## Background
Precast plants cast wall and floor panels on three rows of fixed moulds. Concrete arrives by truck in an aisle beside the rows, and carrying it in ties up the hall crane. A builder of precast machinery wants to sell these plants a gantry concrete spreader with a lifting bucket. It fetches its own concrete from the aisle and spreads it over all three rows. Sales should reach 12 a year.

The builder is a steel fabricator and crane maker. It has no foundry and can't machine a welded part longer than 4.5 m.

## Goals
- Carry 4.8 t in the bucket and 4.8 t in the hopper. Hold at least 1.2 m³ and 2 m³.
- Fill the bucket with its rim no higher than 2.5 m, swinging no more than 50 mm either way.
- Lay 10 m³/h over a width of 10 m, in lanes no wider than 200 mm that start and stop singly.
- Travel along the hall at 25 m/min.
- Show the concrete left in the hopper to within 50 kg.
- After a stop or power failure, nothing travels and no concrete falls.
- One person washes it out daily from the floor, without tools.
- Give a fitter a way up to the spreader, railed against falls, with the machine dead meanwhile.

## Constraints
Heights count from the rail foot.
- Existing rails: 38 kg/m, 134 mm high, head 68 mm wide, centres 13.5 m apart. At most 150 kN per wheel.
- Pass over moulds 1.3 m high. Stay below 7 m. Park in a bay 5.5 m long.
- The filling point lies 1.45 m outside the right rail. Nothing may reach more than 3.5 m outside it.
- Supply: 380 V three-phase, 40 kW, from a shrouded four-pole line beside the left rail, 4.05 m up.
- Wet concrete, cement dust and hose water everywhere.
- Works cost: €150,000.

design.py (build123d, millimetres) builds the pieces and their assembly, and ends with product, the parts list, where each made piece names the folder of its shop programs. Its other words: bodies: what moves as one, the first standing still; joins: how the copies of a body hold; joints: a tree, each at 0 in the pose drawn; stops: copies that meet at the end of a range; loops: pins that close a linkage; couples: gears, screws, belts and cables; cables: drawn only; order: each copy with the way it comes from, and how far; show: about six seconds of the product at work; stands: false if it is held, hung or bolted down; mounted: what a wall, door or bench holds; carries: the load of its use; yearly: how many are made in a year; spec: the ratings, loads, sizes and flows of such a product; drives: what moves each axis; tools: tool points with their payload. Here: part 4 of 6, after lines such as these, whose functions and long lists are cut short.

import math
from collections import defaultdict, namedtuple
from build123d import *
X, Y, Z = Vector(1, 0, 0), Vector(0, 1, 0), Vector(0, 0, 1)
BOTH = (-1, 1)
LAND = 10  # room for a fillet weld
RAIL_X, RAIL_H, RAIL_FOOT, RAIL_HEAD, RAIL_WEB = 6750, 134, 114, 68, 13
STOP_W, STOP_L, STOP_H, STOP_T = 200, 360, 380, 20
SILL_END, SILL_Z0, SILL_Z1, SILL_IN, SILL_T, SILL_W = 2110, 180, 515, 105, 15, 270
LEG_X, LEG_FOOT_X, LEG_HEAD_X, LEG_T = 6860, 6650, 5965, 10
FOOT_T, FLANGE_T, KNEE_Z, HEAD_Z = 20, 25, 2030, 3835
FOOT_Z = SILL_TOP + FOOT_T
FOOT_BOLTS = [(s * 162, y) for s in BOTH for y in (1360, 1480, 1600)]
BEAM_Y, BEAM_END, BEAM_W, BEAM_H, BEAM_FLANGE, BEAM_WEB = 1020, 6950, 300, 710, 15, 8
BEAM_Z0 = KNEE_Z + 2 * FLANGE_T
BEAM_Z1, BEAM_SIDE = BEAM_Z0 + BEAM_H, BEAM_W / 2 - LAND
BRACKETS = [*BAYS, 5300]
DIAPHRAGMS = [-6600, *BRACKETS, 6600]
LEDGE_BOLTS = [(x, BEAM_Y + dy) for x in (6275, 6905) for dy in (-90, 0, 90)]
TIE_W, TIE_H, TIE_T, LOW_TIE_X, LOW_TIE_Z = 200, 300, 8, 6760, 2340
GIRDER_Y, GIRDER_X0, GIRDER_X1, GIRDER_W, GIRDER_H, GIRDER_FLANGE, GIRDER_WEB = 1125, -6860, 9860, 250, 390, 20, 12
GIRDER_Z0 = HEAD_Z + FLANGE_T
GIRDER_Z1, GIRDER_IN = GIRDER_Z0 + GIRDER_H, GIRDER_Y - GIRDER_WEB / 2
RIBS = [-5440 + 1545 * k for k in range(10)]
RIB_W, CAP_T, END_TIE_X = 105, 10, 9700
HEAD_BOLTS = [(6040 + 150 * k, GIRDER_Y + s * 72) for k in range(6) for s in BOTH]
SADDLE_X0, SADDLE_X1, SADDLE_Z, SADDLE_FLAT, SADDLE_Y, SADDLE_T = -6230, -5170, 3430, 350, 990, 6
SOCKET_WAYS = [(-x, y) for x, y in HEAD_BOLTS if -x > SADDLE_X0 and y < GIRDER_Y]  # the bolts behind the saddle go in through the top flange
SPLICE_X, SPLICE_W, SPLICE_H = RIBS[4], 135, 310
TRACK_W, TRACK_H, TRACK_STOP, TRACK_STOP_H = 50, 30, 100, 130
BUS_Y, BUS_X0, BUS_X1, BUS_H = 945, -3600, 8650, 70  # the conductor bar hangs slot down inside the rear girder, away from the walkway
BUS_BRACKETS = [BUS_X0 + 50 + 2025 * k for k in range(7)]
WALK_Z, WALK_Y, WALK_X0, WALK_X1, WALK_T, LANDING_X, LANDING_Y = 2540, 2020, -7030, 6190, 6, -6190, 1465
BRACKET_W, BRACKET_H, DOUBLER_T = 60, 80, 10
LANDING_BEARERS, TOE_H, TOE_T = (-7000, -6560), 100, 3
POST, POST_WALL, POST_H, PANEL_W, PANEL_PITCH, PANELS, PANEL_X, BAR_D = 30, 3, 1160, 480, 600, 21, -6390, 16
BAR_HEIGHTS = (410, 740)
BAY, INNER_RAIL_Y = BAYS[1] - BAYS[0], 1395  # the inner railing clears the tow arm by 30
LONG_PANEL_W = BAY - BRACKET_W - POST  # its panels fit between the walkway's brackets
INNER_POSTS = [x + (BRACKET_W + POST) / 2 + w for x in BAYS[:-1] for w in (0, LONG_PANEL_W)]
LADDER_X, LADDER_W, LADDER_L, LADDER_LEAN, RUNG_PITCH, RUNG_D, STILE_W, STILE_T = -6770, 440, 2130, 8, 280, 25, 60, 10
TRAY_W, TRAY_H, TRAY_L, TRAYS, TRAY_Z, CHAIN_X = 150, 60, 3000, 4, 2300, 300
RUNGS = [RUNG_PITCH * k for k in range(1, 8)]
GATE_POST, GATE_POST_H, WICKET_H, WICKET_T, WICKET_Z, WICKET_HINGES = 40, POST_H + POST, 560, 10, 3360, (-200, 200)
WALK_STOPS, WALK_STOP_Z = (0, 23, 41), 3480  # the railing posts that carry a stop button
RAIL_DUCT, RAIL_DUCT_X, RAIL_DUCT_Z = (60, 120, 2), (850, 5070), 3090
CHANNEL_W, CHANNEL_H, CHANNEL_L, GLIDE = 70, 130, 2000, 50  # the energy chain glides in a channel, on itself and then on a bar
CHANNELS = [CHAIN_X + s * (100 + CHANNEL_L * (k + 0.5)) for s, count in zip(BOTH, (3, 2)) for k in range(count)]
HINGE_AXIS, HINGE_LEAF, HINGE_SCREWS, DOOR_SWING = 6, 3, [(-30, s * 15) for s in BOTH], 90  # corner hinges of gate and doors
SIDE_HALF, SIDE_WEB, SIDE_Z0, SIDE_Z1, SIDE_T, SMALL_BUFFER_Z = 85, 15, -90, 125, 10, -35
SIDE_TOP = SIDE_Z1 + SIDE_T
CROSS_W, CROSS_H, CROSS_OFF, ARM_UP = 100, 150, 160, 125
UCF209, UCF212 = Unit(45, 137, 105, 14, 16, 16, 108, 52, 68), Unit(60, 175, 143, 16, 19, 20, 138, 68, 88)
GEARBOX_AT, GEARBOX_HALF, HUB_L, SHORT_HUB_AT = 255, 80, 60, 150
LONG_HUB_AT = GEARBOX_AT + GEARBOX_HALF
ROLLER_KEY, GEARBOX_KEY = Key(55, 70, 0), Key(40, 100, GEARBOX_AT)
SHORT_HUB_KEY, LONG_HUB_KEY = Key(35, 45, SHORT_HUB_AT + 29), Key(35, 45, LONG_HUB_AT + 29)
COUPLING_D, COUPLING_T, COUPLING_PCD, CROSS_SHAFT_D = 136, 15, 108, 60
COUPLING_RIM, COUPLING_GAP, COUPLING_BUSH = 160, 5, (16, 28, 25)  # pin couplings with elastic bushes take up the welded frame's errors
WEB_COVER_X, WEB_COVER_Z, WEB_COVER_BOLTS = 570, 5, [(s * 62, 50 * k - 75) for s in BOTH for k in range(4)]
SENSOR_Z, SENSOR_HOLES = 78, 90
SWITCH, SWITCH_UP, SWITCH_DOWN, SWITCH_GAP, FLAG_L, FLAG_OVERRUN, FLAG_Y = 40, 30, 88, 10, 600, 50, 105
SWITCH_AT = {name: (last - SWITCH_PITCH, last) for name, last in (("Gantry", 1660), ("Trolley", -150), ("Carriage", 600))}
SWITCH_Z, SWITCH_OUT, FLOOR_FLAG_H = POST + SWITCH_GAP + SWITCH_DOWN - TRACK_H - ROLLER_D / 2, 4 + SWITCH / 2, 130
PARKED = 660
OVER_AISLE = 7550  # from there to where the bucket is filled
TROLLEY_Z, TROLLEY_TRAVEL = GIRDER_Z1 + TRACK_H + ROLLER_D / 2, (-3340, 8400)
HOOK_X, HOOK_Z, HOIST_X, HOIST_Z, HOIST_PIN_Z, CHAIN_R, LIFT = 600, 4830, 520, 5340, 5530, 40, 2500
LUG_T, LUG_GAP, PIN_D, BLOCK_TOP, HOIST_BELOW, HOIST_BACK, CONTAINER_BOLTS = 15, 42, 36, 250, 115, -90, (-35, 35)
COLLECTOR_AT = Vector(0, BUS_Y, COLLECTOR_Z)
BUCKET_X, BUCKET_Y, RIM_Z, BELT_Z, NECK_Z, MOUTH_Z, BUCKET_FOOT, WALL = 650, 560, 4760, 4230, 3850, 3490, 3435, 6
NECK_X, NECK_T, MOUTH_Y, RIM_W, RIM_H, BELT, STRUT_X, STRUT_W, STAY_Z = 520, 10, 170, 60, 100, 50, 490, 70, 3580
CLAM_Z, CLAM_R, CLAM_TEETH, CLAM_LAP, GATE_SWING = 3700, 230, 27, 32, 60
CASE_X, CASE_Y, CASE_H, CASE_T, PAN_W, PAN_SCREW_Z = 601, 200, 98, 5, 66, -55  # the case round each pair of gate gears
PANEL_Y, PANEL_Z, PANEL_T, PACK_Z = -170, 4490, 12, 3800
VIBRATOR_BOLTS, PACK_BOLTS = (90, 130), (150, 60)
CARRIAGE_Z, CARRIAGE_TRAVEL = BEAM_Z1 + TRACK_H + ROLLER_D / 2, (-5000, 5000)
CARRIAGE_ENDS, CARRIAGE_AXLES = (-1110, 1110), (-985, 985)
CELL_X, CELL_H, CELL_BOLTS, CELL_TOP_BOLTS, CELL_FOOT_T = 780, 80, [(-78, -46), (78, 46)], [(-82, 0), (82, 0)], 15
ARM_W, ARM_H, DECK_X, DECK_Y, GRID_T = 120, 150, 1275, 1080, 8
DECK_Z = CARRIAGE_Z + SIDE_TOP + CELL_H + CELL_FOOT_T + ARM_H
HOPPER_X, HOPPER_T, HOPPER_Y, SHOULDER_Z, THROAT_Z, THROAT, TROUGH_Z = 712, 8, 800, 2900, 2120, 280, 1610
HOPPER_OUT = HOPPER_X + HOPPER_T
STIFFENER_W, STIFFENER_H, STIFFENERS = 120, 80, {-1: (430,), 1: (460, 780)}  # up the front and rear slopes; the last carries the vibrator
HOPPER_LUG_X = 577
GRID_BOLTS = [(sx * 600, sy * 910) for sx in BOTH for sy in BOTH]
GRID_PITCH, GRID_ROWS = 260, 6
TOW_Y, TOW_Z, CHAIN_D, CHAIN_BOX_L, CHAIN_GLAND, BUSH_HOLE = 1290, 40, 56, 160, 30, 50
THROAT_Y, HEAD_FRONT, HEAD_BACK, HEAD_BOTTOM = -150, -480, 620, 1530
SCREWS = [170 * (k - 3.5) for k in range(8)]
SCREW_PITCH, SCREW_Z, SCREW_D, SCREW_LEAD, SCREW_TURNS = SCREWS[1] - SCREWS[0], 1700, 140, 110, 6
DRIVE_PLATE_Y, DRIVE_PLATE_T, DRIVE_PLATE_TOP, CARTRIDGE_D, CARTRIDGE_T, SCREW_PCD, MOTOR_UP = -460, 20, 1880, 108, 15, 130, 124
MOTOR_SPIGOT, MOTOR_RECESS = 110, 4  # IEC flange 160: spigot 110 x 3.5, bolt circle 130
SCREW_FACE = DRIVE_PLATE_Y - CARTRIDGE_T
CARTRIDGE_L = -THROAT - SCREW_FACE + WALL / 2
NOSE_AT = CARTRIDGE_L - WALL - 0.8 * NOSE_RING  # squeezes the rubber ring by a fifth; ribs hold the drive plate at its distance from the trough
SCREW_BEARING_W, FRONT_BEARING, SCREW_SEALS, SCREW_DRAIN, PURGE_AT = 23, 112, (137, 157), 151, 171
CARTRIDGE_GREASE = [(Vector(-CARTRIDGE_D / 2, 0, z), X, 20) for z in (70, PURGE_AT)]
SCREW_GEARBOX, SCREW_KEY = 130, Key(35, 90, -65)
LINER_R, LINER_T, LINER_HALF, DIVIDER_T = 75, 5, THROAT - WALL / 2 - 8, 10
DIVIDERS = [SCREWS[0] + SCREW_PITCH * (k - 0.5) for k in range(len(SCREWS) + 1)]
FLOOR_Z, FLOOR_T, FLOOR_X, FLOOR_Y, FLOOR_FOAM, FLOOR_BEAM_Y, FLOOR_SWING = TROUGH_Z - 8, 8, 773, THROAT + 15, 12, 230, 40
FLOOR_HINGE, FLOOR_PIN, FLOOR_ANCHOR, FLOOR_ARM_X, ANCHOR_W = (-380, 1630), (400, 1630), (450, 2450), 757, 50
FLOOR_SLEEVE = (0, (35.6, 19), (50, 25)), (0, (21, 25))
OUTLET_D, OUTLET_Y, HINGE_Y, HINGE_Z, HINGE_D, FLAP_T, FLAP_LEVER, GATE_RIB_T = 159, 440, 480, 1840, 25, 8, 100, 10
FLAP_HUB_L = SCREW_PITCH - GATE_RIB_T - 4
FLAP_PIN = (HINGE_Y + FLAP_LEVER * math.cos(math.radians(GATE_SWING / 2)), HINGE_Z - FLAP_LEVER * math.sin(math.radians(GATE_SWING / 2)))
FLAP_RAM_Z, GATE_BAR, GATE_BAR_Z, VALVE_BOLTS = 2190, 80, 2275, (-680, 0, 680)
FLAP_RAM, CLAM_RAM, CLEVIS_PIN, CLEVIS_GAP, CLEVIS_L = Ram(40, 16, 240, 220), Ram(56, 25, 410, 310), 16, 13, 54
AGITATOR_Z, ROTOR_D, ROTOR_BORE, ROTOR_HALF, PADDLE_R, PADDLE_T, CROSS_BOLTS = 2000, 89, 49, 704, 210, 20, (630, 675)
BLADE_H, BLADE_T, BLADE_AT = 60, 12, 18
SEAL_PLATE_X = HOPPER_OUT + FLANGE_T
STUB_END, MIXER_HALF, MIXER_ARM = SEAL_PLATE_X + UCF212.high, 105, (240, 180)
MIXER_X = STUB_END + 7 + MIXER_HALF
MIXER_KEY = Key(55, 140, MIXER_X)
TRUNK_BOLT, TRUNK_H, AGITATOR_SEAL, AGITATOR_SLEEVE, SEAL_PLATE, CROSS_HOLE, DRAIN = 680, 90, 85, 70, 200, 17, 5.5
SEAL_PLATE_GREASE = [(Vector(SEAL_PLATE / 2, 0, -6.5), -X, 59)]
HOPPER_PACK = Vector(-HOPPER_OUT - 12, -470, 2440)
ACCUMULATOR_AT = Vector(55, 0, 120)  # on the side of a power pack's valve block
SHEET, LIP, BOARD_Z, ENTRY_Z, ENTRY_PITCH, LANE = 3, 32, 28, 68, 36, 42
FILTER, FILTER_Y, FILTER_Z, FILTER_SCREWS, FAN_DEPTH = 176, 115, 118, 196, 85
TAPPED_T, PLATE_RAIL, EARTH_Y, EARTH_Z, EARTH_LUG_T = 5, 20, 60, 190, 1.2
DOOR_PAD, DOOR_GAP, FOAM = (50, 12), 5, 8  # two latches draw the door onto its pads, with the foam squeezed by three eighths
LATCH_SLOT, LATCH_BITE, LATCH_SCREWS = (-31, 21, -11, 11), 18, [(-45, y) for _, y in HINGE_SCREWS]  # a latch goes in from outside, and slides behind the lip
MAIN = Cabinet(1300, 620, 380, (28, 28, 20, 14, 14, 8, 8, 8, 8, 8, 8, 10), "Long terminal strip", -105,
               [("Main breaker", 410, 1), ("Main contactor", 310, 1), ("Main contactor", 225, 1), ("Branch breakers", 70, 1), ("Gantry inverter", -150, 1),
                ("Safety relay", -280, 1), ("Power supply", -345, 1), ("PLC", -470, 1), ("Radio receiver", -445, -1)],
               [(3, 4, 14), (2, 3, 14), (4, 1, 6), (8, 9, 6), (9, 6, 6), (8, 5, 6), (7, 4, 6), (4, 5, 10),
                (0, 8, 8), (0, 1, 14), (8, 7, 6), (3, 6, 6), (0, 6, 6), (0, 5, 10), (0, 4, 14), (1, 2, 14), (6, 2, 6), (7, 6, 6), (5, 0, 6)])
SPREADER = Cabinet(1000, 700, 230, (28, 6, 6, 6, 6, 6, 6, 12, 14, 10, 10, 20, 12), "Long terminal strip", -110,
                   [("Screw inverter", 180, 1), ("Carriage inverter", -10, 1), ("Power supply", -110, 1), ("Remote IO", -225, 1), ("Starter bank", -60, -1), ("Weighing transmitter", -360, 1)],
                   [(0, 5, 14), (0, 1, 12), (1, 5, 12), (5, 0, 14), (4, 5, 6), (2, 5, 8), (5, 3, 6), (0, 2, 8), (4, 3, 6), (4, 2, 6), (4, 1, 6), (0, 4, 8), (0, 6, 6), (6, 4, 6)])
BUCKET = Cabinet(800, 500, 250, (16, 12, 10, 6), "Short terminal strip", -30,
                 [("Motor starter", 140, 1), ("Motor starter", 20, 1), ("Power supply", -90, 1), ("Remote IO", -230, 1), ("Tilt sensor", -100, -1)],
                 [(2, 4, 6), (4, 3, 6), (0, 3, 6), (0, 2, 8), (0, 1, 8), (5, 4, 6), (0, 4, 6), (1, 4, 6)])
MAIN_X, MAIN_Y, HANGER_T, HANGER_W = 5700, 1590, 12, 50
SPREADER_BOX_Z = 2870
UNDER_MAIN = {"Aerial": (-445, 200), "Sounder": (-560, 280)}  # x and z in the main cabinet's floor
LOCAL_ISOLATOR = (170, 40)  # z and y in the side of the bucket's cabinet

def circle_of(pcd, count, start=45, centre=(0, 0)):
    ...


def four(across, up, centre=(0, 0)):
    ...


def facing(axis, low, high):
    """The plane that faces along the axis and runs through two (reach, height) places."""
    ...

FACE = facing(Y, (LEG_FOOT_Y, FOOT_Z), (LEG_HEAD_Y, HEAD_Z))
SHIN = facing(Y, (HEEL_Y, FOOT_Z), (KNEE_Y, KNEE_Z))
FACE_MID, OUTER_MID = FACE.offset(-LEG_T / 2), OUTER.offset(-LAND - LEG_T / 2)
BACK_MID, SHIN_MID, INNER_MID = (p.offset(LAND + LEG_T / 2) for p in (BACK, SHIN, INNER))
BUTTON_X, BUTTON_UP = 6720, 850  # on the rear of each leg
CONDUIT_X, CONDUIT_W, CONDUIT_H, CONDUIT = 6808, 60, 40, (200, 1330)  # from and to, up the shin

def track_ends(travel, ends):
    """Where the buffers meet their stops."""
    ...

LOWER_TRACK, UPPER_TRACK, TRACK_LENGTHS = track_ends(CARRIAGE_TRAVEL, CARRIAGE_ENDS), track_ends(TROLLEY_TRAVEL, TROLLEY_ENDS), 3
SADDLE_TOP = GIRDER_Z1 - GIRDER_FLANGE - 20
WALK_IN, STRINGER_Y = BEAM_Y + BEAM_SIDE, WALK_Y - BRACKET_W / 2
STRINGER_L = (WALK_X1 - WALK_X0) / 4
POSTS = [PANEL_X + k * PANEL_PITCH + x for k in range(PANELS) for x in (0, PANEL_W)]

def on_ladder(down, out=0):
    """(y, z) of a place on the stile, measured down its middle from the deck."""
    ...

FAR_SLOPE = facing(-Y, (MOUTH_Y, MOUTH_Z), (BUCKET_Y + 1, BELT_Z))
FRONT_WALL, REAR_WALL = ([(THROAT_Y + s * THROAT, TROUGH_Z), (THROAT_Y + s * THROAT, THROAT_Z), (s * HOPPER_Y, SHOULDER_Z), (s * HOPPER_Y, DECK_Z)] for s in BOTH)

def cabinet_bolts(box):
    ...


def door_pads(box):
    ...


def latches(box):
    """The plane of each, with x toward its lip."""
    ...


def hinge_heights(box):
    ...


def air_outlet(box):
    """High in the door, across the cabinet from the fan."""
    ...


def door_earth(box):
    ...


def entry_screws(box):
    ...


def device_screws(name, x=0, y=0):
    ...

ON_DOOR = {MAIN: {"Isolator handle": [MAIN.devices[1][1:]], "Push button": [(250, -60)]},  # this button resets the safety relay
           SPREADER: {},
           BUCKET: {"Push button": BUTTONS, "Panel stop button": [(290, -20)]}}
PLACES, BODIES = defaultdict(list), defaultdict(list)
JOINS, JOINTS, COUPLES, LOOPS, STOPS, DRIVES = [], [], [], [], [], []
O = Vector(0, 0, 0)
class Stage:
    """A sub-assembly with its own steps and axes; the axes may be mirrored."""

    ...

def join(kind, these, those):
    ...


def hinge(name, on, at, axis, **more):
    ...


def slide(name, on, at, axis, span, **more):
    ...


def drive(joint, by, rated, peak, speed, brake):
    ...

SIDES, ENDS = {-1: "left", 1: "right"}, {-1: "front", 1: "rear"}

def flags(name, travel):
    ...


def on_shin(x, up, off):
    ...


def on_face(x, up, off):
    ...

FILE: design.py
def leg(site, sx, sy):
    s = site.aside(O, X * sx, Y * sy, body="gantry")
    face = s.put("Leg face", s.lay_on(FACE_MID))
    sides = s.put("Leg outer side", s.lay_on(OUTER_MID), come=Y * -900, weld=face) + s.put("Leg inner side", s.lay_on(INNER_MID), come=Y * -900, weld=face)
    s.put("Leg diaphragm", s.lay((0, 0, KNEE_Z - LEG_T / 2)), come=[Z * 30 - Y * 10, Y * -900], weld=face + sides)
    back = s.put("Leg back", s.lay_on(BACK_MID), come=Y * -900, weld=sides)
    shin = s.put("Leg shin", s.lay_on(SHIN_MID), come=Y * -900, weld=sides)
    s.put("Knee plate", s.lay((0, 0, KNEE_Z + FLANGE_T / 2)), come=Y * -600, weld=sides + shin)
    s.put("Foot plate", s.lay((RAIL_X, 0, FOOT_Z - FOOT_T / 2)), come=Z * -100, weld=face + sides + shin)
    s.put("Head plate", s.lay((0, 0, HEAD_Z + FLANGE_T / 2)), weld=face + sides + back)
    if sy > 0:
        conduit = s.put("Leg conduit", s.aim(on_shin(CONDUIT_X, sum(CONDUIT) / 2, CONDUIT_H / 2), SHIN.y_dir, X), come=Y * -500, weld=shin)
        for up, k in zip(CONDUIT, BOTH):
            s.put("Conduit bush", s.aim(on_shin(CONDUIT_X, up, CONDUIT_H / 2), SHIN.y_dir * k, X), come=[SHIN.y_dir * (k * 30), Y * -900], press=conduit)
    spot, out, wall = (on_face, FACE.z_dir, face) if sy > 0 else (on_shin, -SHIN.z_dir, shin)
    s.put("Button pad", s.aim(spot(BUTTON_X, BUTTON_UP, LEG_T / 2), out, X), come=out * 100, weld=wall)
    s.sensor("Stop button", spot(BUTTON_X, BUTTON_UP, LEG_T), out, X)
    site.add(f"{SIDES[sx]} {ENDS[sy]} leg", s, Z * 1200)
    s.steps = site.steps
    s.bolts(24, 65, [(RAIL_X + x, y, FOOT_Z) for x, y in FOOT_BOLTS], Z)
    s.put("Nut M24", *[s.aim((RAIL_X + x, y, SILL_Z1), -Z, Y) for x, y in FOOT_BOLTS], come=Z * -50)


def track(s, piece, ends, z, flange, trips):
    length = (ends[1] - ends[0]) / TRACK_LENGTHS
    bars = [s.put(piece, s.lay((ends[0] + (k + 0.5) * length, 0, z + TRACK_H / 2), Y, Z), weld=flange)[0] for k in range(TRACK_LENGTHS)]
    for end, k in zip(ends, BOTH):
        stop = s.put("Track stop", s.lay((end + k * TRACK_STOP / 2, 0, z + TRACK_STOP_H / 2)), weld=flange)
        s.put("Stop cap", s.lay((end + k * TRACK_STOP / 2, 0, z + TRACK_STOP_H + CAP_T / 2)), weld=stop)
    if s.origin.Y < 0:
        s.put("Laser target", s.lay((ends[1] + TRACK_STOP + WALL / 2, 0, z), Y, Z), weld=stop + flange)
    else:
        s.put("Track flag", *[s.lay((x, FLAG_Y, z + POST / 2), Y, Z) for x in trips], weld=flange)
    return bars


def lower_beam(site, sy):
    s = site.aside((0, sy * BEAM_Y, BEAM_Z0 + BEAM_H / 2), y=Y * sy, body="gantry")
    top = s.put("Beam top flange", s.lay(Z * (BEAM_H - BEAM_FLANGE) / 2))
    outer = s.put("Beam web", s.lay(Y * (BEAM_SIDE - BEAM_WEB / 2), X, Z), come=Y * 200, weld=top)
    s.put("Beam diaphragm", *[s.lay(X * x, Y, Z) for x in DIAPHRAGMS], come=Y * -400, weld=top + outer)
    inner = s.put("Beam web", s.lay(Y * (BEAM_WEB / 2 - BEAM_SIDE), X, Z), come=Y * -200, weld=top)
    bottom = s.put("Beam bottom flange", s.lay(Z * (BEAM_FLANGE - BEAM_H) / 2), come=Z * -100, weld=outer + inner)
    for sx in BOTH:
        s.put("Beam cap", s.lay(X * sx * (BEAM_END + CAP_T / 2), Y, Z), come=X * (sx * 100), weld=outer + inner)
        s.put("Beam sole", s.lay((0, -BEAM_Y, -(BEAM_H + FLANGE_T) / 2), X * sx), come=Z * -100, weld=bottom)
    track(s, "Lower track", LOWER_TRACK, BEAM_H / 2, top, flags("Carriage", CARRIAGE_TRAVEL))
    site.add(ENDS[sy] + " beam", s, [Z * 10, Y * (-sy * 400), Z * 2200])
    fix = Stage("gantry", steps=site.steps)
    fix.bolts(24, 50, [(sx * x, sy * y, KNEE_Z) for x, y in LEDGE_BOLTS for sx in BOTH], -Z)
    return inner, outer


def railing(s, name, start, board, along=X, out=Y, width=PANEL_W, bars=("Hand rail", "Knee rail"), come=None):
    """One panel; gives its two posts."""
    panel, middle = s.aside((*start, WALK_Z - BRACKET_H), along, out), width / 2
    posts = panel.put("Railing post", *[panel.aim((x, 0, POST_H / 2), Z) for x in (0, width)])
    rail = panel.put(bars[0], panel.lay((middle, 0, POST_H + POST / 2), Y, Z), weld=posts)
    panel.put(bars[1], *[panel.aim((middle, 0, z), X) for z in BAR_HEIGHTS], come=X * (width + 100), weld=posts)
    panel.put(board, panel.lay((middle, -(POST + TOE_T) / 2, BRACKET_H + WALK_T + 5 + TOE_H / 2), X, Z), come=Y * -100, weld=posts)
    for k in BOTH:
        panel.put("Tube plug", panel.aim((middle + k * (width + POST) / 2, 0, POST_H + POST / 2), X * k), come=X * (k * 50), press=rail)
    s.add(name, panel, come or [out * 5, Y * 900])
    return posts


def door_hinges(s, body, kind, heights):
    """About the hinged edge of the door's outer face, z outward; gives the leaves of one hinge."""
    for y in heights:
        leaves = s.unit([X * 2, Z * 700], (kind + " frame leaf", s.lay(Y * y, X, Z)), (kind + " door leaf", s.lay(Y * y, X, Z), body))
    s.bolts(6, 12, [(HINGE_LEAF, y + dy, z) for y in heights for z, dy in HINGE_SCREWS], X)
    s.bolts(6, 12, [(x, y + dy, HINGE_LEAF) for y in heights for x, dy in HINGE_SCREWS], Z, body)
    STOPS.append({"joint": body, "at": DOOR_SWING, "between": leaves[::-1]})
    return leaves


def wicket(s, post):
    """It opens inward only, and its hinges shut it."""
    edge = s.within((LADDER_X - (LADDER_W + GATE_POST) / 2, WALK_Y - WICKET_T, WICKET_Z), -X, -Z, -Y)
    leaf = edge.put("Wicket", edge.lay(Z * (-WICKET_T / 2)), come=[Z * 20, Y * -1200], body="wicket")
    hinge("wicket", s.body, edge.at(HINGE_AXIS, 0, HINGE_AXIS), edge.way(Y), range=[0, DOOR_SWING], holds_by=door_hinges(edge, "wicket", "Spring hinge", WICKET_HINGES))
    STOPS.append({"joint": "wicket", "at": 0, "between": leaf + [post]})
    s.sensor("Gate switch", GATE_SWITCH_AT, X, Z, [Y * 600])


GATE_SWITCH_AT = Vector(LADDER_X + (LADDER_W + GATE_POST) / 2, WALK_Y + GATE_POST / 2, WICKET_Z)


def walkway(s, web):
    z = WALK_Z - BRACKET_H / 2
    s.put("Cable tray", *[s.lay((TRAY_L * (k - (TRAYS - 1) / 2), WALK_IN, TRAY_Z), Y, Z) for k in range(TRAYS)], come=Y * 1200, weld=web)
    brackets, stringers = [], []
    for x in BRACKETS:
        doubler = s.put("Web doubler", s.lay((x, WALK_IN + DOUBLER_T / 2, z), X, Z), come=[Vector(-x / 20, 15, 0), Y * 1200], weld=web)
        brackets += s.put("Walkway bracket", s.lay((x, (WALK_IN + DOUBLER_T + WALK_Y - BRACKET_W) / 2, z), X, Z), come=Y * 1200, weld=doubler)
    for k in range(4):
        x0 = WALK_X0 + k * STRINGER_L
        near = [b for b, x in zip(brackets, BRACKETS) if x0 < x < x0 + STRINGER_L]
        stringers += s.put("Walkway stringer", s.lay((x0 + STRINGER_L / 2, STRINGER_Y, z), Y, Z), come=Y * 400, weld=near + stringers[-1:])
    bearers = s.put("Landing bearer", *[s.lay((x, (LANDING_Y + WALK_Y - BRACKET_W) / 2, z), X, Z) for x in LANDING_BEARERS], come=Z * 1500, weld=stringers[:1])
    deck, top = s.put("Walkway deck", s.lay(Z * (WALK_Z + WALK_T / 2)), come=Y * 1200, weld=brackets + stringers + bearers), WALK_Z + WALK_T
    s.put("Glide bar", *[s.lay((x, TOW_Y, top + GLIDE / 2), Y, Z) for x in CHANNELS if x > CHAIN_X], come=Y * 1200, weld=deck)
    s.put("Chain channel", *[s.lay((x, TOW_Y + k * (CHANNEL_W + CASE_T) / 2, top + CHANNEL_H / 2), X, Z) for x in CHANNELS for k in BOTH], come=[Z * 100, Y * 1200], weld=deck)
    s.sensor("Chain end box", (CHAIN_X, TOW_Y, top), Z, Y)
    for sx, x, holder in zip(BOTH, (WALK_X0, WALK_X1), (bearers[0], brackets[-2])):
        join("weld", railing(s, SIDES[sx] + " end railing", (x + sx * POST / 2, LANDING_Y + POST / 2), "Short toe board", Y, X * sx), [holder])
    posts = [post for k, x in enumerate(POSTS[::2], 1) for post in railing(s, f"railing {k}", (x, WALK_Y + POST / 2), "Toe board")]
    for post, x in zip(posts, POSTS):
        join("weld", [post], [stringers[int((x - WALK_X0) // STRINGER_L)]])
    for k, x in enumerate(INNER_POSTS[::2]):  # let down through the deck
        pair = railing(s, f"inner railing {k + 1}", (x, INNER_RAIL_Y), "Long toe board", out=-Y, width=LONG_PANEL_W, bars=("Long hand rail", "Long knee rail"), come=[Z * 1300])
        for post, bracket in zip(pair, brackets[k:k + 2]):
            join("weld", [post], [bracket])
    middle = Vector(0, WALK_Y + POST + RAIL_DUCT[0] / 2, RAIL_DUCT_Z)
    duct = s.put("Rail duct", s.lay(middle + X * (sum(RAIL_DUCT_X) / 2), Y, Z), come=Y * 200, weld=[post for post, x in zip(posts, POSTS) if RAIL_DUCT_X[0] < x < RAIL_DUCT_X[1]][::2])
    for x, k in zip(RAIL_DUCT_X, BOTH):
        s.put("Rail duct bush", s.aim(middle + X * x, X * k), come=[X * (k * 30), Y * 200], press=duct)
    for k in WALK_STOPS:
        s.put("Button pad", s.aim((POSTS[k], WALK_Y - LEG_T / 2, WALK_STOP_Z), -Y), come=[Y * -20, Z * 1000], weld=[posts[k]])
        s.sensor("Stop button", (POSTS[k], WALK_Y - LEG_T, WALK_STOP_Z), -Y, X)
    jambs = []
    for k, piece in zip(BOTH, ("Hinge post", "Switch post")):
        foot = Vector(LADDER_X + k * LADDER_W / 2, WALK_Y + GATE_POST / 2, WALK_Z - BRACKET_H)
        jambs += s.put(piece, s.aim(foot + Z * (GATE_POST_H / 2), Z, X * k), come=Y * 200, weld=stringers[:1])
        s.put("Post plug", s.aim(foot + Z * GATE_POST_H, Z), press=jambs[-1:])
    ladder = s.aside(X * LADDER_X)
    first = ladder.put("Ladder stile", ladder.lay(X * (-LADDER_W / 2), Y, Z))
    rungs = ladder.put("Ladder rung", *[ladder.aim((0, *on_ladder(down)), X) for down in RUNGS], come=X * 100, weld=first)
    join("weld", first, jambs[:1])
    ladder.put("Ladder stile", ladder.lay(X * (LADDER_W / 2), Y, Z), come=X * 100, weld=rungs + jambs[1:])
    s.add("ladder", ladder, Y * 500)
    wicket(s, jambs[1])
    s.put("Landing guard", s.lay((0, LANDING_Y - CASE_T / 2, WALK_Z - BRACKET_H + POST_H / 2)), come=Z * 1500, weld=bearers[:1] + deck)
    s.put("Main hanger", s.lay(MAIN_AT - Y * (HANGER_T / 2), -X, Z), come=Y * 900, weld=brackets[-2:])


MAIN_AT = Vector(MAIN_X, MAIN_Y, WALK_Z - BRACKET_H - MAIN.h / 2 - 10)


def earth_stud(s, spot, out, t, lead):
    """A screw through a wall t thick, with the earth wire's lug and a nut inside."""
    s.bolts(6, 12, [spot], out)
    for piece, depth in (("Earth lug", t), ("Nut M6", t + EARTH_LUG_T)):
        s.put(piece, s.aim(spot - out * depth, -out, lead), come=[out * -30, lead * -400])


def through_wall(s, piece, spot, out, t):
    """A device in a 22 mm hole, with its nut inside."""
    s.put(piece, s.aim(spot, out), come=out * 100)
    s.put("Button nut", s.aim(spot - out * t, -out), come=[out * -60, Z * 400])


def cabinet_door(s, name, box, shell):
    """Hinged on the cables' side, and shut by two quarter-turn latches."""
    body, face, wall = name.lower() + " door", box.d + DOOR_GAP + SHEET, box.w / 2 + TAPPED_T
    door = s.aside(Z * face, body=body)
    leaf = door.put(name + " door", door.lay(Z * (-SHEET / 2)))
    pads = [Plane((wall + HINGE_SCREWS[0][0], y, 0), X, Z) for y in hinge_heights(box)] + [latch.shift_origin(latch.origin + latch.x_dir * LATCH_SCREWS[0][0]) for latch in latches(box)]
    door.put("Hinge pad", *[door.lay_on(pad.offset(-SHEET - WALL / 2)) for pad in pads], come=Z * -50, weld=leaf)
    door.put(name + " door gasket", door.lay(Z * -SHEET), come=Z * -50, glue=leaf)
    earth_stud(door, Vector(door_earth(box)), Z, SHEET, -Y)
    for piece, spots in ON_DOOR[box].items():
        door.put(piece, *[door.lay(spot) for spot in spots], come=Z * face)
        door.put("Button nut", *[door.aim((x, y, -SHEET), -Z) for x, y in spots], come=Z * -face)
    if box is not BUCKET:
        screws = four(FILTER_SCREWS, FILTER_SCREWS, air_outlet(box))
        door.put("Outlet filter", door.lay(air_outlet(box)))
        door.bolts(5, 16, [(x, y, 4) for x, y in screws], Z)
        door.put("Nut M5", *[door.aim((x, y, -SHEET), -Z) for x, y in screws], come=Z * -50)
    s.add(name.lower() + " fitted door", door, Z * face)
    door_hinges(s.within((wall, 0, face)), body, "Hinge", hinge_heights(box))
    door.steps, first = s.steps, {"trolley": OVER_AISLE, "lift": LIFT} if box is BUCKET else {}
    for end, seat in zip(("lower", "upper"), latches(box)):
        latch = f"{name.lower()} {end} latch"
        barrel, cam = door.unit([seat.x_dir * -(LATCH_BITE + 2), Z * 100], ("Latch barrel", door.lay_on(seat)), ("Latch cam", door.lay_on(seat), latch))
        door.bolts(6, 12, [seat.from_local_coords((x, y, 4)) for x, y in LATCH_SCREWS], Z)
        first[hinge(latch, body, door.at(seat.origin), door.way(Z), holds_by=[barrel, cam])] = 90
    hinge(body, s.body, s.at(wall + HINGE_AXIS, 0, face + HINGE_AXIS), s.way(Y), range=[0, DOOR_SWING], after=first, holds_by=[cam, shell[0]])
    STOPS.append({"joint": body, "at": 0, "between": [leaf[0], f"Door pad-{len(PLACES['Door pad'])}"]})

def cabinet(parent, name, box, origin, out):
    """Builds a cabinet, bolts it on from inside and shuts it."""
    s = parent.aside(origin, Z.cross(out), Z, out)
    shell, wall, inside = s.put(name + " shell", s.lay(O, Z, Y)), box.w / 2 + TAPPED_T, Z * (box.d + 50)
    rails = s.put("Plate rail", *[s.aim((k * box.w / 4, 0, SHEET + PLATE_RAIL / 2), Y) for k in BOTH], come=inside, weld=shell)
    s.put(name + " mounting plate", s.lay(Z * (BOARD_Z - TAPPED_T / 2)), come=inside, weld=rails)
    s.put(name + " side", s.lay(X * (TAPPED_T / 2 - wall), Z, Y), come=X * -100, weld=shell)
    s.put(name + " entry side", s.lay(X * (wall - TAPPED_T / 2), Z, Y), come=X * 100, weld=shell)
    s.put("Door pad", *[s.lay((x, y, box.d + DOOR_GAP / 2)) for x, y in door_pads(box)], come=Z * 30, weld=shell)
    s.put(name + " cable entry", s.aim(X * wall, X, Z), come=X * 50)
    s.bolts(5, 10, [(wall + 4, y, z) for z, y in entry_screws(box)], X)
    earth_stud(s, Vector(wall, EARTH_Y, EARTH_Z), X, TAPPED_T, -Z)
    for piece, x, y in box.devices:
        s.put(piece, s.lay((x, y, BOARD_Z)), come=inside)
    s.bolts(5, 10, [(x, y, BOARD_Z + 4) for device in box.devices for x, y in device_screws(*device)], Z)
    if box is BUCKET:
        through_wall(s, "Local isolator", Vector(-wall, *LOCAL_ISOLATOR[::-1]), -X, TAPPED_T)
    else:
        middle = Vector(-wall, -FILTER_Y, FILTER_Z)
        s.put("Filter fan", s.aim(middle, -X, Z), come=X * -100)
        s.bolts(5, 10, [middle + Vector(-4, y, z) for y, z in four(FILTER_SCREWS, FILTER_SCREWS)], -X)
    if box is MAIN:
        for piece, (x, z) in UNDER_MAIN.items():
            through_wall(s, piece, Vector(x, -box.h / 2, z), -Y, SHEET)
    parent.add(name.lower() + " cabinet", s, out * 600)
    s.steps = parent.steps
    s.washered(10, 16, [(x, y, SHEET) for x, y in cabinet_bolts(box)], Z)
    cabinet_door(s, name, box, shell)
    return s


def girder_frame(site):
    frame, webs = site.aside(body="gantry"), []
    for sy in BOTH:
        s = frame.aside((0, sy * GIRDER_Y, GIRDER_Z0 + GIRDER_H / 2), y=Y * sy)
        web = s.put("Girder web", s.lay(O, X, Z))
        bottom = s.put("Girder bottom flange", s.lay(Z * (GIRDER_FLANGE - GIRDER_H) / 2), come=Z * -100, weld=web)
        top = s.put("Girder top flange", s.lay(Z * (GIRDER_H - GIRDER_FLANGE) / 2), weld=web)
        for out in (Y, -Y):
            s.put("Girder rib", *[s.lay(X * x + out * (GIRDER_WEB / 2), out, Z) for x in RIBS], come=out * 200, weld=web)
        s.put("Splice plate", *[s.lay((SPLICE_X + k * (SPLICE_W / 2 + 2 * LAND), (GIRDER_WEB + CAP_T) / 2, 0), X, Z) for k in BOTH], come=Y * 200, weld=web)
        s.put("Collector cap" if sy > 0 else "Girder cap", s.lay(X * (GIRDER_X0 - CAP_T / 2), Y, Z), come=X * -100, weld=web + top + bottom)
        s.put("Girder cap", s.lay(X * (GIRDER_X1 + CAP_T / 2), Y, Z), come=X * 100, weld=web + top + bottom)
        track(s, "Upper track", UPPER_TRACK, GIRDER_H / 2, top, flags("Trolley", TROLLEY_TRAVEL))
        frame.add(ENDS[sy] + " girder", s, Y * (sy * 400))
        webs += web
        if sy < 0:
            ties = frame.put("End tie", frame.lay((END_TIE_X, 0, GIRDER_Z0 + GIRDER_FLANGE + TIE_H / 2), X, Z), come=Y * 300)
            box = frame.aside()
            belly = box.put("Saddle belly", box.lay(X * (SADDLE_X0 + SADDLE_X1) / 2, Y, Z))
            cheeks = [box.put("Saddle cheek", box.lay(X * (x - k * SADDLE_T / 2), Y, Z), come=X * (k * 100), weld=belly)[0] for x, k in zip((SADDLE_X0, SADDLE_X1), BOTH)]
            box.put("Saddle lid", box.lay(Z * (SADDLE_TOP + SADDLE_T / 2)), weld=cheeks + belly)
            frame.add("saddle", box, Y * 300)
    join("weld", ties + cheeks, webs)
    frame.put("Bus bracket", *[frame.lay((x, 0, GIRDER_Z1 - 15)) for x in BUS_BRACKETS], weld=top)
    frame.put("Collector screen", frame.lay(MAINS_AT + Y * 112, X, Z), come=X * -100, weld=["Collector cap-1"])
    frame.put("Conductor bar", frame.lay(COLLECTOR_AT), come=Z * -800)
    frame.bolts(10, 20, [(x, BUS_Y, GIRDER_Z1 - 10) for x in BUS_BRACKETS], Z)
    frame.put("Mains collector", frame.aim(MAINS_AT, -X), come=X * -100)
    frame.bolts(10, 20, [MAINS_AT + Vector(-10, s * 70, 0) for s in BOTH], -X)
    site.add("girder frame", frame, Z * 900)
    frame.steps = site.steps
    z = GIRDER_Z0 + GIRDER_FLANGE
    frame.bolts(24, 45, [(sx * x, sy * y, z) for x, y in HEAD_BOLTS for sx in BOTH for sy in BOTH if (sx * x, y) not in SOCKET_WAYS], Z)
    frame.put("Bolt M24x45", *[frame.aim((x, sy * y, z), Z) for x, y in SOCKET_WAYS for sy in BOTH], come=Z * 500)


MAINS_AT = Vector(GIRDER_X0 - CAP_T, GIRDER_Y, GIRDER_Z0 + GIRDER_H / 2)


def side_beam(frame, name, gauge, ends, sy):
    s = frame.aside(Y * (sy * gauge), y=Y * sy)
    top = s.put(name + " top", s.lay(Z * (SIDE_Z1 + SIDE_T / 2), X, Y * sy))
    webs = s.put(name + " web", *[s.lay(Y * k * (SIDE_HALF - SIDE_WEB / 2), X, Z) for k in BOTH], come=Z * -100, weld=top)
    s.put("Side beam bottom", s.lay((sum(ends) / 2, 0, SIDE_Z0 + LAND + SIDE_T / 2)), come=Z * -100, weld=webs)
    for end, k in zip(ends, BOTH):
        s.put("Side beam end", s.lay(X * (end + k * SIDE_T / 2), Y, Z), come=X * (k * 100), weld=webs + top)
    frame.add(f"{ENDS[sy]} {name.lower()} beam", s, Y * (sy * 300))
    return top, webs[:1], webs[1:]


def chassis(frame, name, gauge, ends, axles, members):
    """Two side beams with the members between them; gives their top plates, the members, the inner webs and the rear web."""
    front_top, front_web, _ = side_beam(frame, name, gauge, ends, -1)
    across = [frame.put(piece, frame.lay(p, X, Z), come=Y * 200, weld=front_web)[0] for piece, p in members]
    rear_top, rear_web, back = side_beam(frame, name, gauge, ends, 1)
    join("weld", across, rear_web)
    up = Z if name == "Trolley" else -Z
    frame.put("Torque lug", frame.lay((axles[0] + CROSS_OFF, gauge - GEARBOX_AT + 20, 0), X, up), come=up * 200, weld=across[:1])
    return front_top + rear_top, across, front_web + rear_web, back


def running_gear(frame, name, gauge, ends, axles, travel, rails, first_stop):
    """Four wheels; the left pair is joined by the cross shaft and driven."""
    joint, up = frame.body, Z if name == "Trolley" else -Z
    shaft_body = hinge(joint + " drive shaft", joint, frame.at(axles[0], 0, 0), Y)
    for sy in BOTH:
        s = frame.within(Y * (sy * gauge), y=Y * sy)
        for x, sx in zip(axles, BOTH):
            centre, driven = X * x, sx < 0
            body = shaft_body if driven else hinge(f"{joint} {ENDS[sy]} idler", joint, s.at(centre), Y)
            bench = s.aside(body=body)
            axle = bench.put(("Motor axle" if sy > 0 else "Driven axle") if driven else "Idle axle", s.aim(centre, -Y, Z))
            bench.key(ROLLER_KEY, centre, -Y, Z, body)
            wheel = bench.put("Floating wheel" if sy > 0 else "Track wheel", s.aim(centre, -Y, Z), come=Y * -500, press=axle)
            bench.put("Wheel spacer", s.aim(centre, -Y), come=Y * -400)
            s.add(axle[0].lower(), bench, Z * -300)
            for out in (Y, -Y):
                seat = s.aim(centre + out * SIDE_HALF, out)
                join("press", s.unit(out * 350, ("Flange unit", seat), ("Flange insert", seat, body))[1:], axle)
                s.bolts(UCF209.screw, 30, [centre + out * (SIDE_HALF + UCF209.foot) + Vector(a, 0, b) for a, b in four(UCF209.bolts, UCF209.bolts)], out, away=[Z * -1100])
            if driven and sy > 0:
                s.key(GEARBOX_KEY, centre, -Y, Z, body)
                middle = centre - Y * GEARBOX_AT
                motor = s.unit(Y * -300, ("Traverse gearmotor", s.lay(middle, up, X)), ("Traverse hollow shaft", s.aim(middle, -Y, Z), body))
                s.bolts(16, 40, [middle + X * CROSS_OFF + up * ARM_UP - Y * 10], -Y)
                drive(joint, motor, 4000, 6000, 333, True)
            if driven:
                key, at = (LONG_HUB_KEY, LONG_HUB_AT) if sy > 0 else (SHORT_HUB_KEY, SHORT_HUB_AT)
                s.key(key, centre, -Y, Z, body)
                s.put("Coupling hub", s.aim(centre - Y * at, -Y, Z), come=Y * -100, body=body, press=axle)
            if not driven or sy > 0:
                first, last = track_ends(travel, ends)
                bar = int(TRACK_LENGTHS * (PARKED + x - first) / (last - first))
                COUPLES.append({"follows": body, "drive": joint, "between": [wheel[0], f"{rails}-{1 + bar + TRACK_LENGTHS * (sy > 0)}"], "friction": True})
        for k, (end, sx) in enumerate(zip(ends, BOTH)):
            face = X * (end + sx * SIDE_T)
            buffer = s.put("Buffer", s.aim(face + Z * SMALL_BUFFER_Z, X * sx), come=X * (sx * 100))[0]
            STOPS.append({"joint": joint, "at": travel[k] - PARKED, "between": [buffer, f"Track stop-{first_stop + k + 2 * (sy > 0)}"]})
        if sy > 0:
            for x in SWITCH_AT[name]:
                s.sensor("Limit switch", (x, SIDE_HALF, SWITCH_Z), Y, X)
        else:
            s.sensor("Distance laser", face + Z * SENSOR_Z, X, Y)
    shaft = frame.aside(X * axles[0], body=shaft_body)
    tube = shaft.put(name + " cross shaft", shaft.aim(O, Y))
    faces = (SHORT_HUB_AT + HUB_L - gauge, gauge - LONG_HUB_AT - HUB_L)
    flanges = [shaft.put("Coupling flange", shaft.aim(Y * (y - sy * (COUPLING_GAP + COUPLING_T / 2)), Y), come=Y * (sy * 50), weld=tube) for y, sy in zip(faces, BOTH)]
    frame.add(joint + " cross shaft", shaft, Z * -300)
    for y, sy, flange in zip(faces, BOTH, flanges):
        for a, b in circle_of(COUPLING_PCD, 4):
            spot, out = Vector(axles[0] + a, y, b), Y * -sy
            come = [out * 60, Z * b, X * -600]
            frame.put("Coupling bush", frame.aim(spot, out), come=come, body=shaft_body, press=flange)
            frame.put("Shoulder screw", frame.aim(spot + out * (CLEVIS_GAP / 2), out), come=come, body=shaft_body)


def ram(s, name, kind, on, moves, anchor, pin, come):
    """A cylinder from its anchor to the pin of a gate."""
    anchor, pin = Vector(anchor), Vector(pin)
    along = (pin - anchor).normalized()
    barrel = hinge(name + " barrel", on, s.at(anchor), X)
    piston = name + " rod"
    JOINTS.append({"name": piston, "type": "slide", "on": barrel, "moves": piston, "at": s.at((anchor + pin) / 2), "axis": s.way(along)})
    LOOPS.append({"between": [piston, moves], "at": s.at(pin), "axis": X})
    names = s.unit(come, (kind + " cylinder barrel", s.aim(anchor, along, X), barrel), (kind + " cylinder rod", s.aim(pin, -along, X), piston))
    s.put("Shoulder screw", s.aim(anchor, X), come=[X * 50, *come], body=barrel)
    s.put("Shoulder screw", s.aim(pin, X), come=[X * 50, *come], body=piston)
    return names


def vibrator(s, pad):
    s.put("Vibrator", s.lay_on(pad.offset(LUG_T)), come=pad.z_dir * 100)
    s.bolts(12, 30, [pad.from_local_coords((x, y, LUG_T + 16)) for x, y in four(*VIBRATOR_BOLTS)], pad.z_dir)


def power_pack(s, spot, out):
    """Upright, with its accumulator."""
    pack = s.within(spot, Z.cross(out), Z, out)
    pack.put("Power pack", pack.lay(), come=Z * 600)
    pack.bolts(10, 20, [(x, y, 10) for x, y in four(*PACK_BOLTS)], Z)
    pack.put("Accumulator", pack.aim(ACCUMULATOR_AT, X), come=[X * 45, Z * 600])


SLOPES = {s: facing(Y * s, *[(s * y, z) for y, z in path[1:3]]).offset(WALL / 2) for s, path in zip(BOTH, (FRONT_WALL, REAR_WALL))}
HOPPER_PAD = SLOPES[1].shift_origin(SLOPES[1].from_local_coords((0, STIFFENERS[1][-1]))).offset(STIFFENER_H)


def hopper(frame):
    s = frame.aside(Z * -CARRIAGE_Z)
    head = s.within(Y * THROAT_Y)
    ends = s.put("Hopper end", s.lay(X * -(HOPPER_X + HOPPER_T / 2), Y, Z))
    front = s.put("Hopper front", s.lay(O, Y, Z), come=X * 400, weld=ends)
    rear = s.put("Hopper rear", s.lay(O, Y, Z), come=X * 400, weld=ends)
    tubes = [head.put("Outlet tube", head.aim((x, 0, SCREW_Z), Y), come=Y * 700, weld=rear)[0] for x in SCREWS]
    head.put("Gate rib", *[head.lay(X * x, Y, Z) for x in DIVIDERS], come=Y * 700, weld=rear)
    ends += s.put("Hopper end", s.lay(X * (HOPPER_X + HOPPER_T / 2), Y, Z), come=X * 100, weld=front + rear)
    for sx, end in zip(BOTH, ends):
        head.put("Trough cheek", head.lay(X * sx * (HOPPER_X - FLANGE_T / 2), Y, Z), come=Z * -200, weld=[end])
    for sy, wall in zip(BOTH, (front, rear)):
        for up in STIFFENERS[sy]:
            slope = SLOPES[sy]
            stiffener = s.put("Hopper stiffener", s.lay(slope.from_local_coords((0, up, STIFFENER_H / 2)), slope.z_dir, slope.y_dir), come=slope.z_dir * 600, weld=wall + ends)
    s.put("Hopper vibrator pad", s.lay_on(HOPPER_PAD.offset(LUG_T / 2)), come=Y * 400, weld=stiffener)
    ribs = head.put("Drive rib", *[head.lay(X * x, Y, Z) for x in DIVIDERS[1::2]], come=Y * -400, weld=front)
    head.put("Drive plate", head.lay(Y * (DRIVE_PLATE_Y + DRIVE_PLATE_T / 2), X, Z), come=Y * -400, weld=ends + ribs)
    bar = head.put("Gate bar", head.lay((0, FLAP_PIN[0], GATE_BAR_Z), Y, Z), come=Y * 600, weld=ends)
    head.put("Flap ram lug", *[head.lay((x, FLAP_PIN[0], FLAP_RAM_Z), Y, Z) for x in SCREWS], come=Y * 600, weld=bar)
    arms, z = [], DECK_Z - ARM_H / 2
    for sx, end in zip(BOTH, ends):
        head.put("Seal plate", head.aim((sx * (HOPPER_OUT + FLANGE_T / 2), 0, AGITATOR_Z), X * sx, Z), come=X * (sx * 200), weld=[end])
        head.put("Floor pad", head.lay((sx * (HOPPER_OUT + FLANGE_T / 2), *FLOOR_HINGE), Y, Z), come=X * (sx * 200), weld=[end])
        head.put("Wash floor stop", head.lay((sx * (HOPPER_OUT + STOP_T / 2), FLOOR_BEAM_Y, FLOOR_Z), Y, Z), come=X * (sx * 200), weld=[end])
        anchor = head.put("Anchor bar", head.lay((sx * (HOPPER_OUT + ANCHOR_W / 2), FLOOR_ANCHOR[0], FLOOR_ANCHOR[1] + GATE_BAR_Z - FLAP_RAM_Z), X, Z), come=X * (sx * 200), weld=[end])
        head.put("Flap ram lug", head.lay((sx * FLOOR_ARM_X, *FLOOR_ANCHOR), Y, Z), come=X * (sx * 200), weld=anchor)
        arms += s.put("Hopper arm", s.lay((sx * CELL_X, 0, z), X, Z), come=X * (sx * 200), weld=[end])
        s.put("Arm foot", *[s.lay((sx * CELL_X, sy * BEAM_Y, DECK_Z - ARM_H - CELL_FOOT_T / 2)) for sy in BOTH], come=Z * -100, weld=arms[-1:])
    for sy, wall in zip(BOTH, (front, rear)):
        out = HOPPER_Y + WALL / 2
        arms += s.put("Hopper beam", s.lay((0, sy * (out + 40), z), Y, Z), weld=wall)
        s.put("Deck rib", s.lay((0, sy * (out + 80), DECK_Z), Y * sy, Z), weld=arms[-1:])
    s.put("Hopper lug", *[s.lay((sx * HOPPER_LUG_X, -out - 50, DECK_Z - ARM_H), X, Z) for sx in BOTH], come=Y * -400, weld=arms[-2:-1])
    s.put("Deck", s.lay(Z * (DECK_Z + 4)), weld=arms)
    head.put("Torque pad", head.lay((-HOPPER_OUT - FLANGE_T / 2, MIXER_ARM[1], AGITATOR_Z + MIXER_ARM[0]), Y, Z), come=X * -600, weld=ends[:1])
    s.put("Pack pad", s.lay(HOPPER_PACK + X * 6, Y, Z), come=X * -600, weld=ends[:1])
    frame.add("hopper", s, Z * 1700)
    return tubes


def agitator(s):
    """About its axis."""
    body = hinge("agitator", "carriage", s.at(O), X)
    rotor = s.aside(body=body)
    tube = rotor.put("Agitator tube", s.aim(O, X, Z))
    for k, x in enumerate(SCREWS):
        out = Y.rotate(Axis.X, 90 * min(k, len(SCREWS) - 1 - k) + 180 * (x > 0))
        ahead = out.cross(X)
        arm = rotor.put("Paddle arm", s.lay(X * x, out, ahead), come=X * (2 * ROTOR_HALF), weld=tube)
        rotor.put("Paddle blade", s.lay(X * x + ahead * (BLADE_AT + BLADE_T / 2), out, X), come=ahead * 250, weld=arm)
    s.add("agitator rotor", rotor, Z * 1600)
    for sx in BOTH:
        out = X * sx
        s.nipples(SEAL_PLATE_GREASE, out * (HOPPER_OUT + FLANGE_T / 2), out, Z)
        s.put("Agitator seal", s.aim(out * (HOPPER_OUT + 9), out), come=out * 600, press=[f"Seal plate-{1 + (sx > 0)}"])
        sleeved = s.aside(body=body)
        stub = sleeved.put("Idle stub" if sx > 0 else "Drive stub", s.aim(O, out, Z))
        sleeved.put("Agitator sleeve", s.aim(out * HOPPER_X, out), come=out * -200, press=stub)
        s.add(stub[0].lower(), sleeved, out * 700)
        s.put("Fitted bolt", *[s.aim(out * x + Z * (ROTOR_D / 2), Z) for x in CROSS_BOLTS], come=Z * 1400, body=body)
        s.put("Lock nut M16", *[s.aim(out * x - Z * (ROTOR_D / 2), -Z) for x in CROSS_BOLTS], come=[Z * -40, Y * (sx * 100), Z * 1600], body=body)
        seat = s.aim(out * SEAL_PLATE_X, out)
        join("press", s.unit(out * 600, ("Agitator flange unit", seat), ("Agitator flange insert", seat, body))[1:], stub)
        s.bolts(UCF212.screw, 40, [(sx * (SEAL_PLATE_X + UCF212.foot), y, z) for y, z in four(UCF212.bolts, UCF212.bolts)], out)
    arm = Vector(0, MIXER_ARM[1], MIXER_ARM[0])
    s.key(MIXER_KEY, O, -X, Z, body)
    s.put("Torque spacer", s.aim(arm, -X), come=X * -600)
    seat = s.aim(X * -MIXER_X, -X, Z)
    drive(body, s.unit(X * -600, ("Agitator gearmotor", seat), ("Agitator hollow shaft", seat, body)), 1700, 3400, 123, False)
    s.washered(20, 130, [arm - X * (MIXER_X - MIXER_HALF + 30)], -X)
    s.end_washer("Large end washer", X * -(MIXER_X + MIXER_HALF), -X, body)


def metering_screw(head, k):
    s = head.within((SCREWS[k], SCREW_FACE, SCREW_Z), Z, X, Y)
    body = hinge(f"screw {k + 1}", "carriage", s.at(O), Y)
    c = s.aside()
    cartridge = c.put("Screw cartridge", s.lay())
    rings = [c.unit(come, (kind + " outer ring", s.lay(Z * z)), (kind + " inner ring", s.lay(Z * z), body))[1]
             for kind, z, come in (("Screw bearing", MOTOR_RECESS, Z * -60), ("Nose bearing", FRONT_BEARING, Z * 120))]
    for z in SCREW_SEALS:
        c.put("Screw seal", s.lay(Z * z), come=Z * 100, press=cartridge)
    c.put("Nose ring", s.lay(Z * NOSE_AT), come=Z * 40)
    s.add(f"cartridge {k + 1}", c, Z * -800)
    s.nipples(CARTRIDGE_GREASE, O, Z, X)
    worm = s.aside(body=body)
    shaft = worm.put("Screw shaft", s.lay(), press=rings)
    core = worm.put("Screw core", s.lay(), come=Z * 100, weld=shaft)
    worm.put("Screw flight", s.lay(Z * (CARTRIDGE_L + 20)), come=Z * 800, weld=core)
    worm.put("Wear sleeve", s.lay(), come=Z * -400, press=shaft)
    s.add(f"welded screw {k + 1}", worm, Z * 2000)
    s.key(SCREW_KEY, O, Z, X, body)
    drive(body, s.unit(Z * -800, ("Screw gearmotor", s.lay()), ("Screw hollow shaft", s.lay(), body)), 370, 550, 216, False)
    s.bolts(10, 45, [(x, y, -10) for x, y in circle_of(SCREW_PCD, 4)], -Z, away=[Z * -700])
    s.end_washer("Small end washer", Z * -SCREW_GEARBOX, -Z, body, 12)


def outlet_gates(head, tubes):
    for k, x in enumerate(SCREWS):
        pivot = Vector(x, HINGE_Y, HINGE_Z)
        s = head.aside(body=hinge(f"outlet {k + 1}", "carriage", head.at(pivot), X, range=[0, GATE_SWING]))
        hub = s.put("Flap hub", s.aim(pivot, X))
        lever = s.put("Flap lever", s.lay(X * x, Y, Z), come=X * 120, weld=hub)
        flap = s.put("Flap", s.lay((x, OUTLET_Y + FLAP_T / 2, SCREW_Z), X, Z), come=Y * -50, weld=lever)
        for out in (X, -X):
            s.put("Flap bush", s.aim(pivot + out * (FLAP_HUB_L / 2), -out), come=out * 60, press=hub)
        head.add(f"flap {k + 1}", s, Y * 1000)
        STOPS.append({"joint": s.body, "at": 0, "between": [flap[0], tubes[k]]})
    head.put("Hinge rod", head.aim((0, HINGE_Y, HINGE_Z), X), come=X * 2100)
    for sx in BOTH:
        head.end_washer("Small end washer", (sx * HOPPER_OUT, HINGE_Y, HINGE_Z), X * sx, screw=12)
    for k, x in enumerate(SCREWS):
        name = f"outlet {k + 1}"
        drive(name, ram(head, name, "Outlet", "carriage", name, (x, FLAP_PIN[0], FLAP_RAM_Z), (x, *FLAP_PIN), [Y * 300, Z * -900, Y * 2000]), 250, 290, 60, True)


def drop_floor(head):
    s = head.aside(body=hinge("wash floor", "carriage", head.at(0, *FLOOR_HINGE), -X, range=[0, FLOOR_SWING]))
    floor = s.put("Trough floor", s.lay(Z * (FLOOR_Z - FLOOR_T / 2)))
    s.put("Floor beam", *[s.lay((0, k * FLOOR_BEAM_Y, FLOOR_Z - FLOOR_T - GATE_BAR / 2), Y, Z) for k in BOTH], come=Z * -100, weld=floor)
    dividers = s.put("Trough divider", *[s.lay(X * x, Y, Z) for x in DIVIDERS], weld=floor)
    combs = s.put("Trough comb", *[s.lay(Y * k * (LINER_HALF - WALL / 2), X, Z) for k in BOTH], weld=floor)
    for k, x in enumerate(SCREWS):
        s.put("Trough liner", s.lay((x, 0, SCREW_Z), X, Z), weld=combs + dividers[k:k + 2])
    s.put("Floor arm", *[s.lay(X * (k * FLOOR_ARM_X), Y, Z) for k in BOTH], weld=floor)
    s.put("Floor gasket", s.lay(Z * FLOOR_Z), glue=floor)
    head.add("wash floor", s, Z * -500)
    for sx in BOTH:
        side, pivot = head.within(x=X * sx), Vector(SEAL_PLATE_X, *FLOOR_HINGE)
        side.put("Floor sleeve", side.aim(pivot, X), come=[X * 60, Z * -500])
        side.bolts(20, 45, [pivot + X * FLOOR_SLEEVE[0][-1][1]], X)
        cylinder = ram(side, SIDES[sx] + " floor", "Floor", "carriage", s.body, (FLOOR_ARM_X, *FLOOR_ANCHOR), (FLOOR_ARM_X, *FLOOR_PIN), [Y * 1200])
        STOPS.append({"joint": s.body, "at": 0, "between": [floor[0], f"Wash floor stop-{1 + (sx > 0)}"]})
    drive(s.body, cylinder, 22900, 22900, 2, True)


SPREADER_AT = Vector(CARRIAGE_AXLES[1] - CROSS_OFF + CROSS_W / 2 + HANGER_T, 0, SPREADER_BOX_Z)


def spreader(site):
    frame = site.aside((PARKED, 0, CARRIAGE_Z), body=slide("carriage", "gantry", (PARKED, 0, BEAM_Z1 + TRACK_H), X, [t - PARKED for t in CARRIAGE_TRAVEL], lifts_off=True))
    s = frame.within(Z * -CARRIAGE_Z)
    _, across, _, back = chassis(frame, "Carriage", BEAM_Y, CARRIAGE_ENDS, CARRIAGE_AXLES, [("Carriage cross member", X * (x - k * CROSS_OFF)) for x, k in zip(CARRIAGE_AXLES, BOTH)])
    frame.put("Tow arm", frame.lay(Z * (TOW_Z - 5)), come=Y * 100, weld=back)
    s.put("Spreader hanger", *[s.lay(SPREADER_AT + Vector(-HANGER_T / 2, y, 0), Y, Z) for y, _ in cabinet_bolts(SPREADER)[:2]], come=X * 400, weld=across[1:])
    running_gear(frame, "Carriage", BEAM_Y, CARRIAGE_ENDS, CARRIAGE_AXLES, CARRIAGE_TRAVEL, "Lower track", 1)
    frame.sensor("Chain end box", (0, TOW_Y, TOW_Z), Z, Y)
    for sx in BOTH:
        middle = Vector(sx * WEB_COVER_X, -BEAM_Y - SIDE_HALF, WEB_COVER_Z)
        frame.put("Web cover", frame.lay(middle - Y * (SHEET / 2), X, Z), come=Y * -100)
        frame.bolts(8, 16, [middle + Vector(x, -SHEET, z) for x, z in WEB_COVER_BOLTS], -Y)
    cells = [Vector(sx * CELL_X, sy * BEAM_Y, SIDE_TOP) for sx in BOTH for sy in BOTH]
    frame.put("Load cell", *[frame.lay(p) for p in cells])
    frame.bolts(10, 25, [p + Vector(x, y, 15) for p in cells for x, y in CELL_BOLTS], Z)
    tubes = hopper(frame)
    frame.bolts(10, 30, [p + Vector(x, y, CELL_H + CELL_FOOT_T) for p in cells for x, y in CELL_TOP_BOLTS], Z)
    head = s.within(Y * THROAT_Y)
    agitator(head.within(Z * AGITATOR_Z))
    drop_floor(head)
    grid = s.aside(Z * (DECK_Z + 8))
    bars = grid.put("Hopper grid", grid.lay(Z * (GRID_T / 2)))
    grid.put("Grid rib", *[grid.lay(Y * GRID_PITCH * (k - GRID_ROWS / 2), X, Z) for k in range(1, GRID_ROWS)], come=Z * -100, weld=bars)
    s.add("grid", grid, Z * 400)
    s.washered(8, 20, [(x, y, DECK_Z + 8 + GRID_T) for x, y in GRID_BOLTS], Z)
    vibrator(s, HOPPER_PAD)
    power_pack(s, HOPPER_PACK, -X)
    bank = Vector(0, FLAP_PIN[0] + GATE_BAR / 2, GATE_BAR_Z)
    head.put("Valve bank", head.lay(bank, -X, Z), come=Y * 900)
    head.bolts(8, 16, [bank + Vector(x, 4, 0) for x in VALVE_BOLTS], Y)
    ledge = Vector(0, DRIVE_PLATE_Y + DRIVE_PLATE_T / 2, DRIVE_PLATE_TOP)
    head.put("Motor trunking", head.lay(ledge), come=Y * -800)
    head.bolts(6, 12, [ledge + Vector(k * TRUNK_BOLT, 0, 4) for k in BOTH], Z)
    box = cabinet(s, "Spreader", SPREADER, SPREADER_AT, X)
    site.add("spreader", frame, Z * 2600)
    head.steps = site.steps
    for k in range(len(SCREWS)):
        metering_screw(head, k)
    outlet_gates(head, tubes)
    return box


BUCKET_PAD = FAR_SLOPE.shift_origin(FAR_SLOPE.from_local_coords((180, 410)))
LOCAL_AT = Vector(BUCKET_X + RIM_W + PANEL_T, PANEL_Y, PANEL_Z)
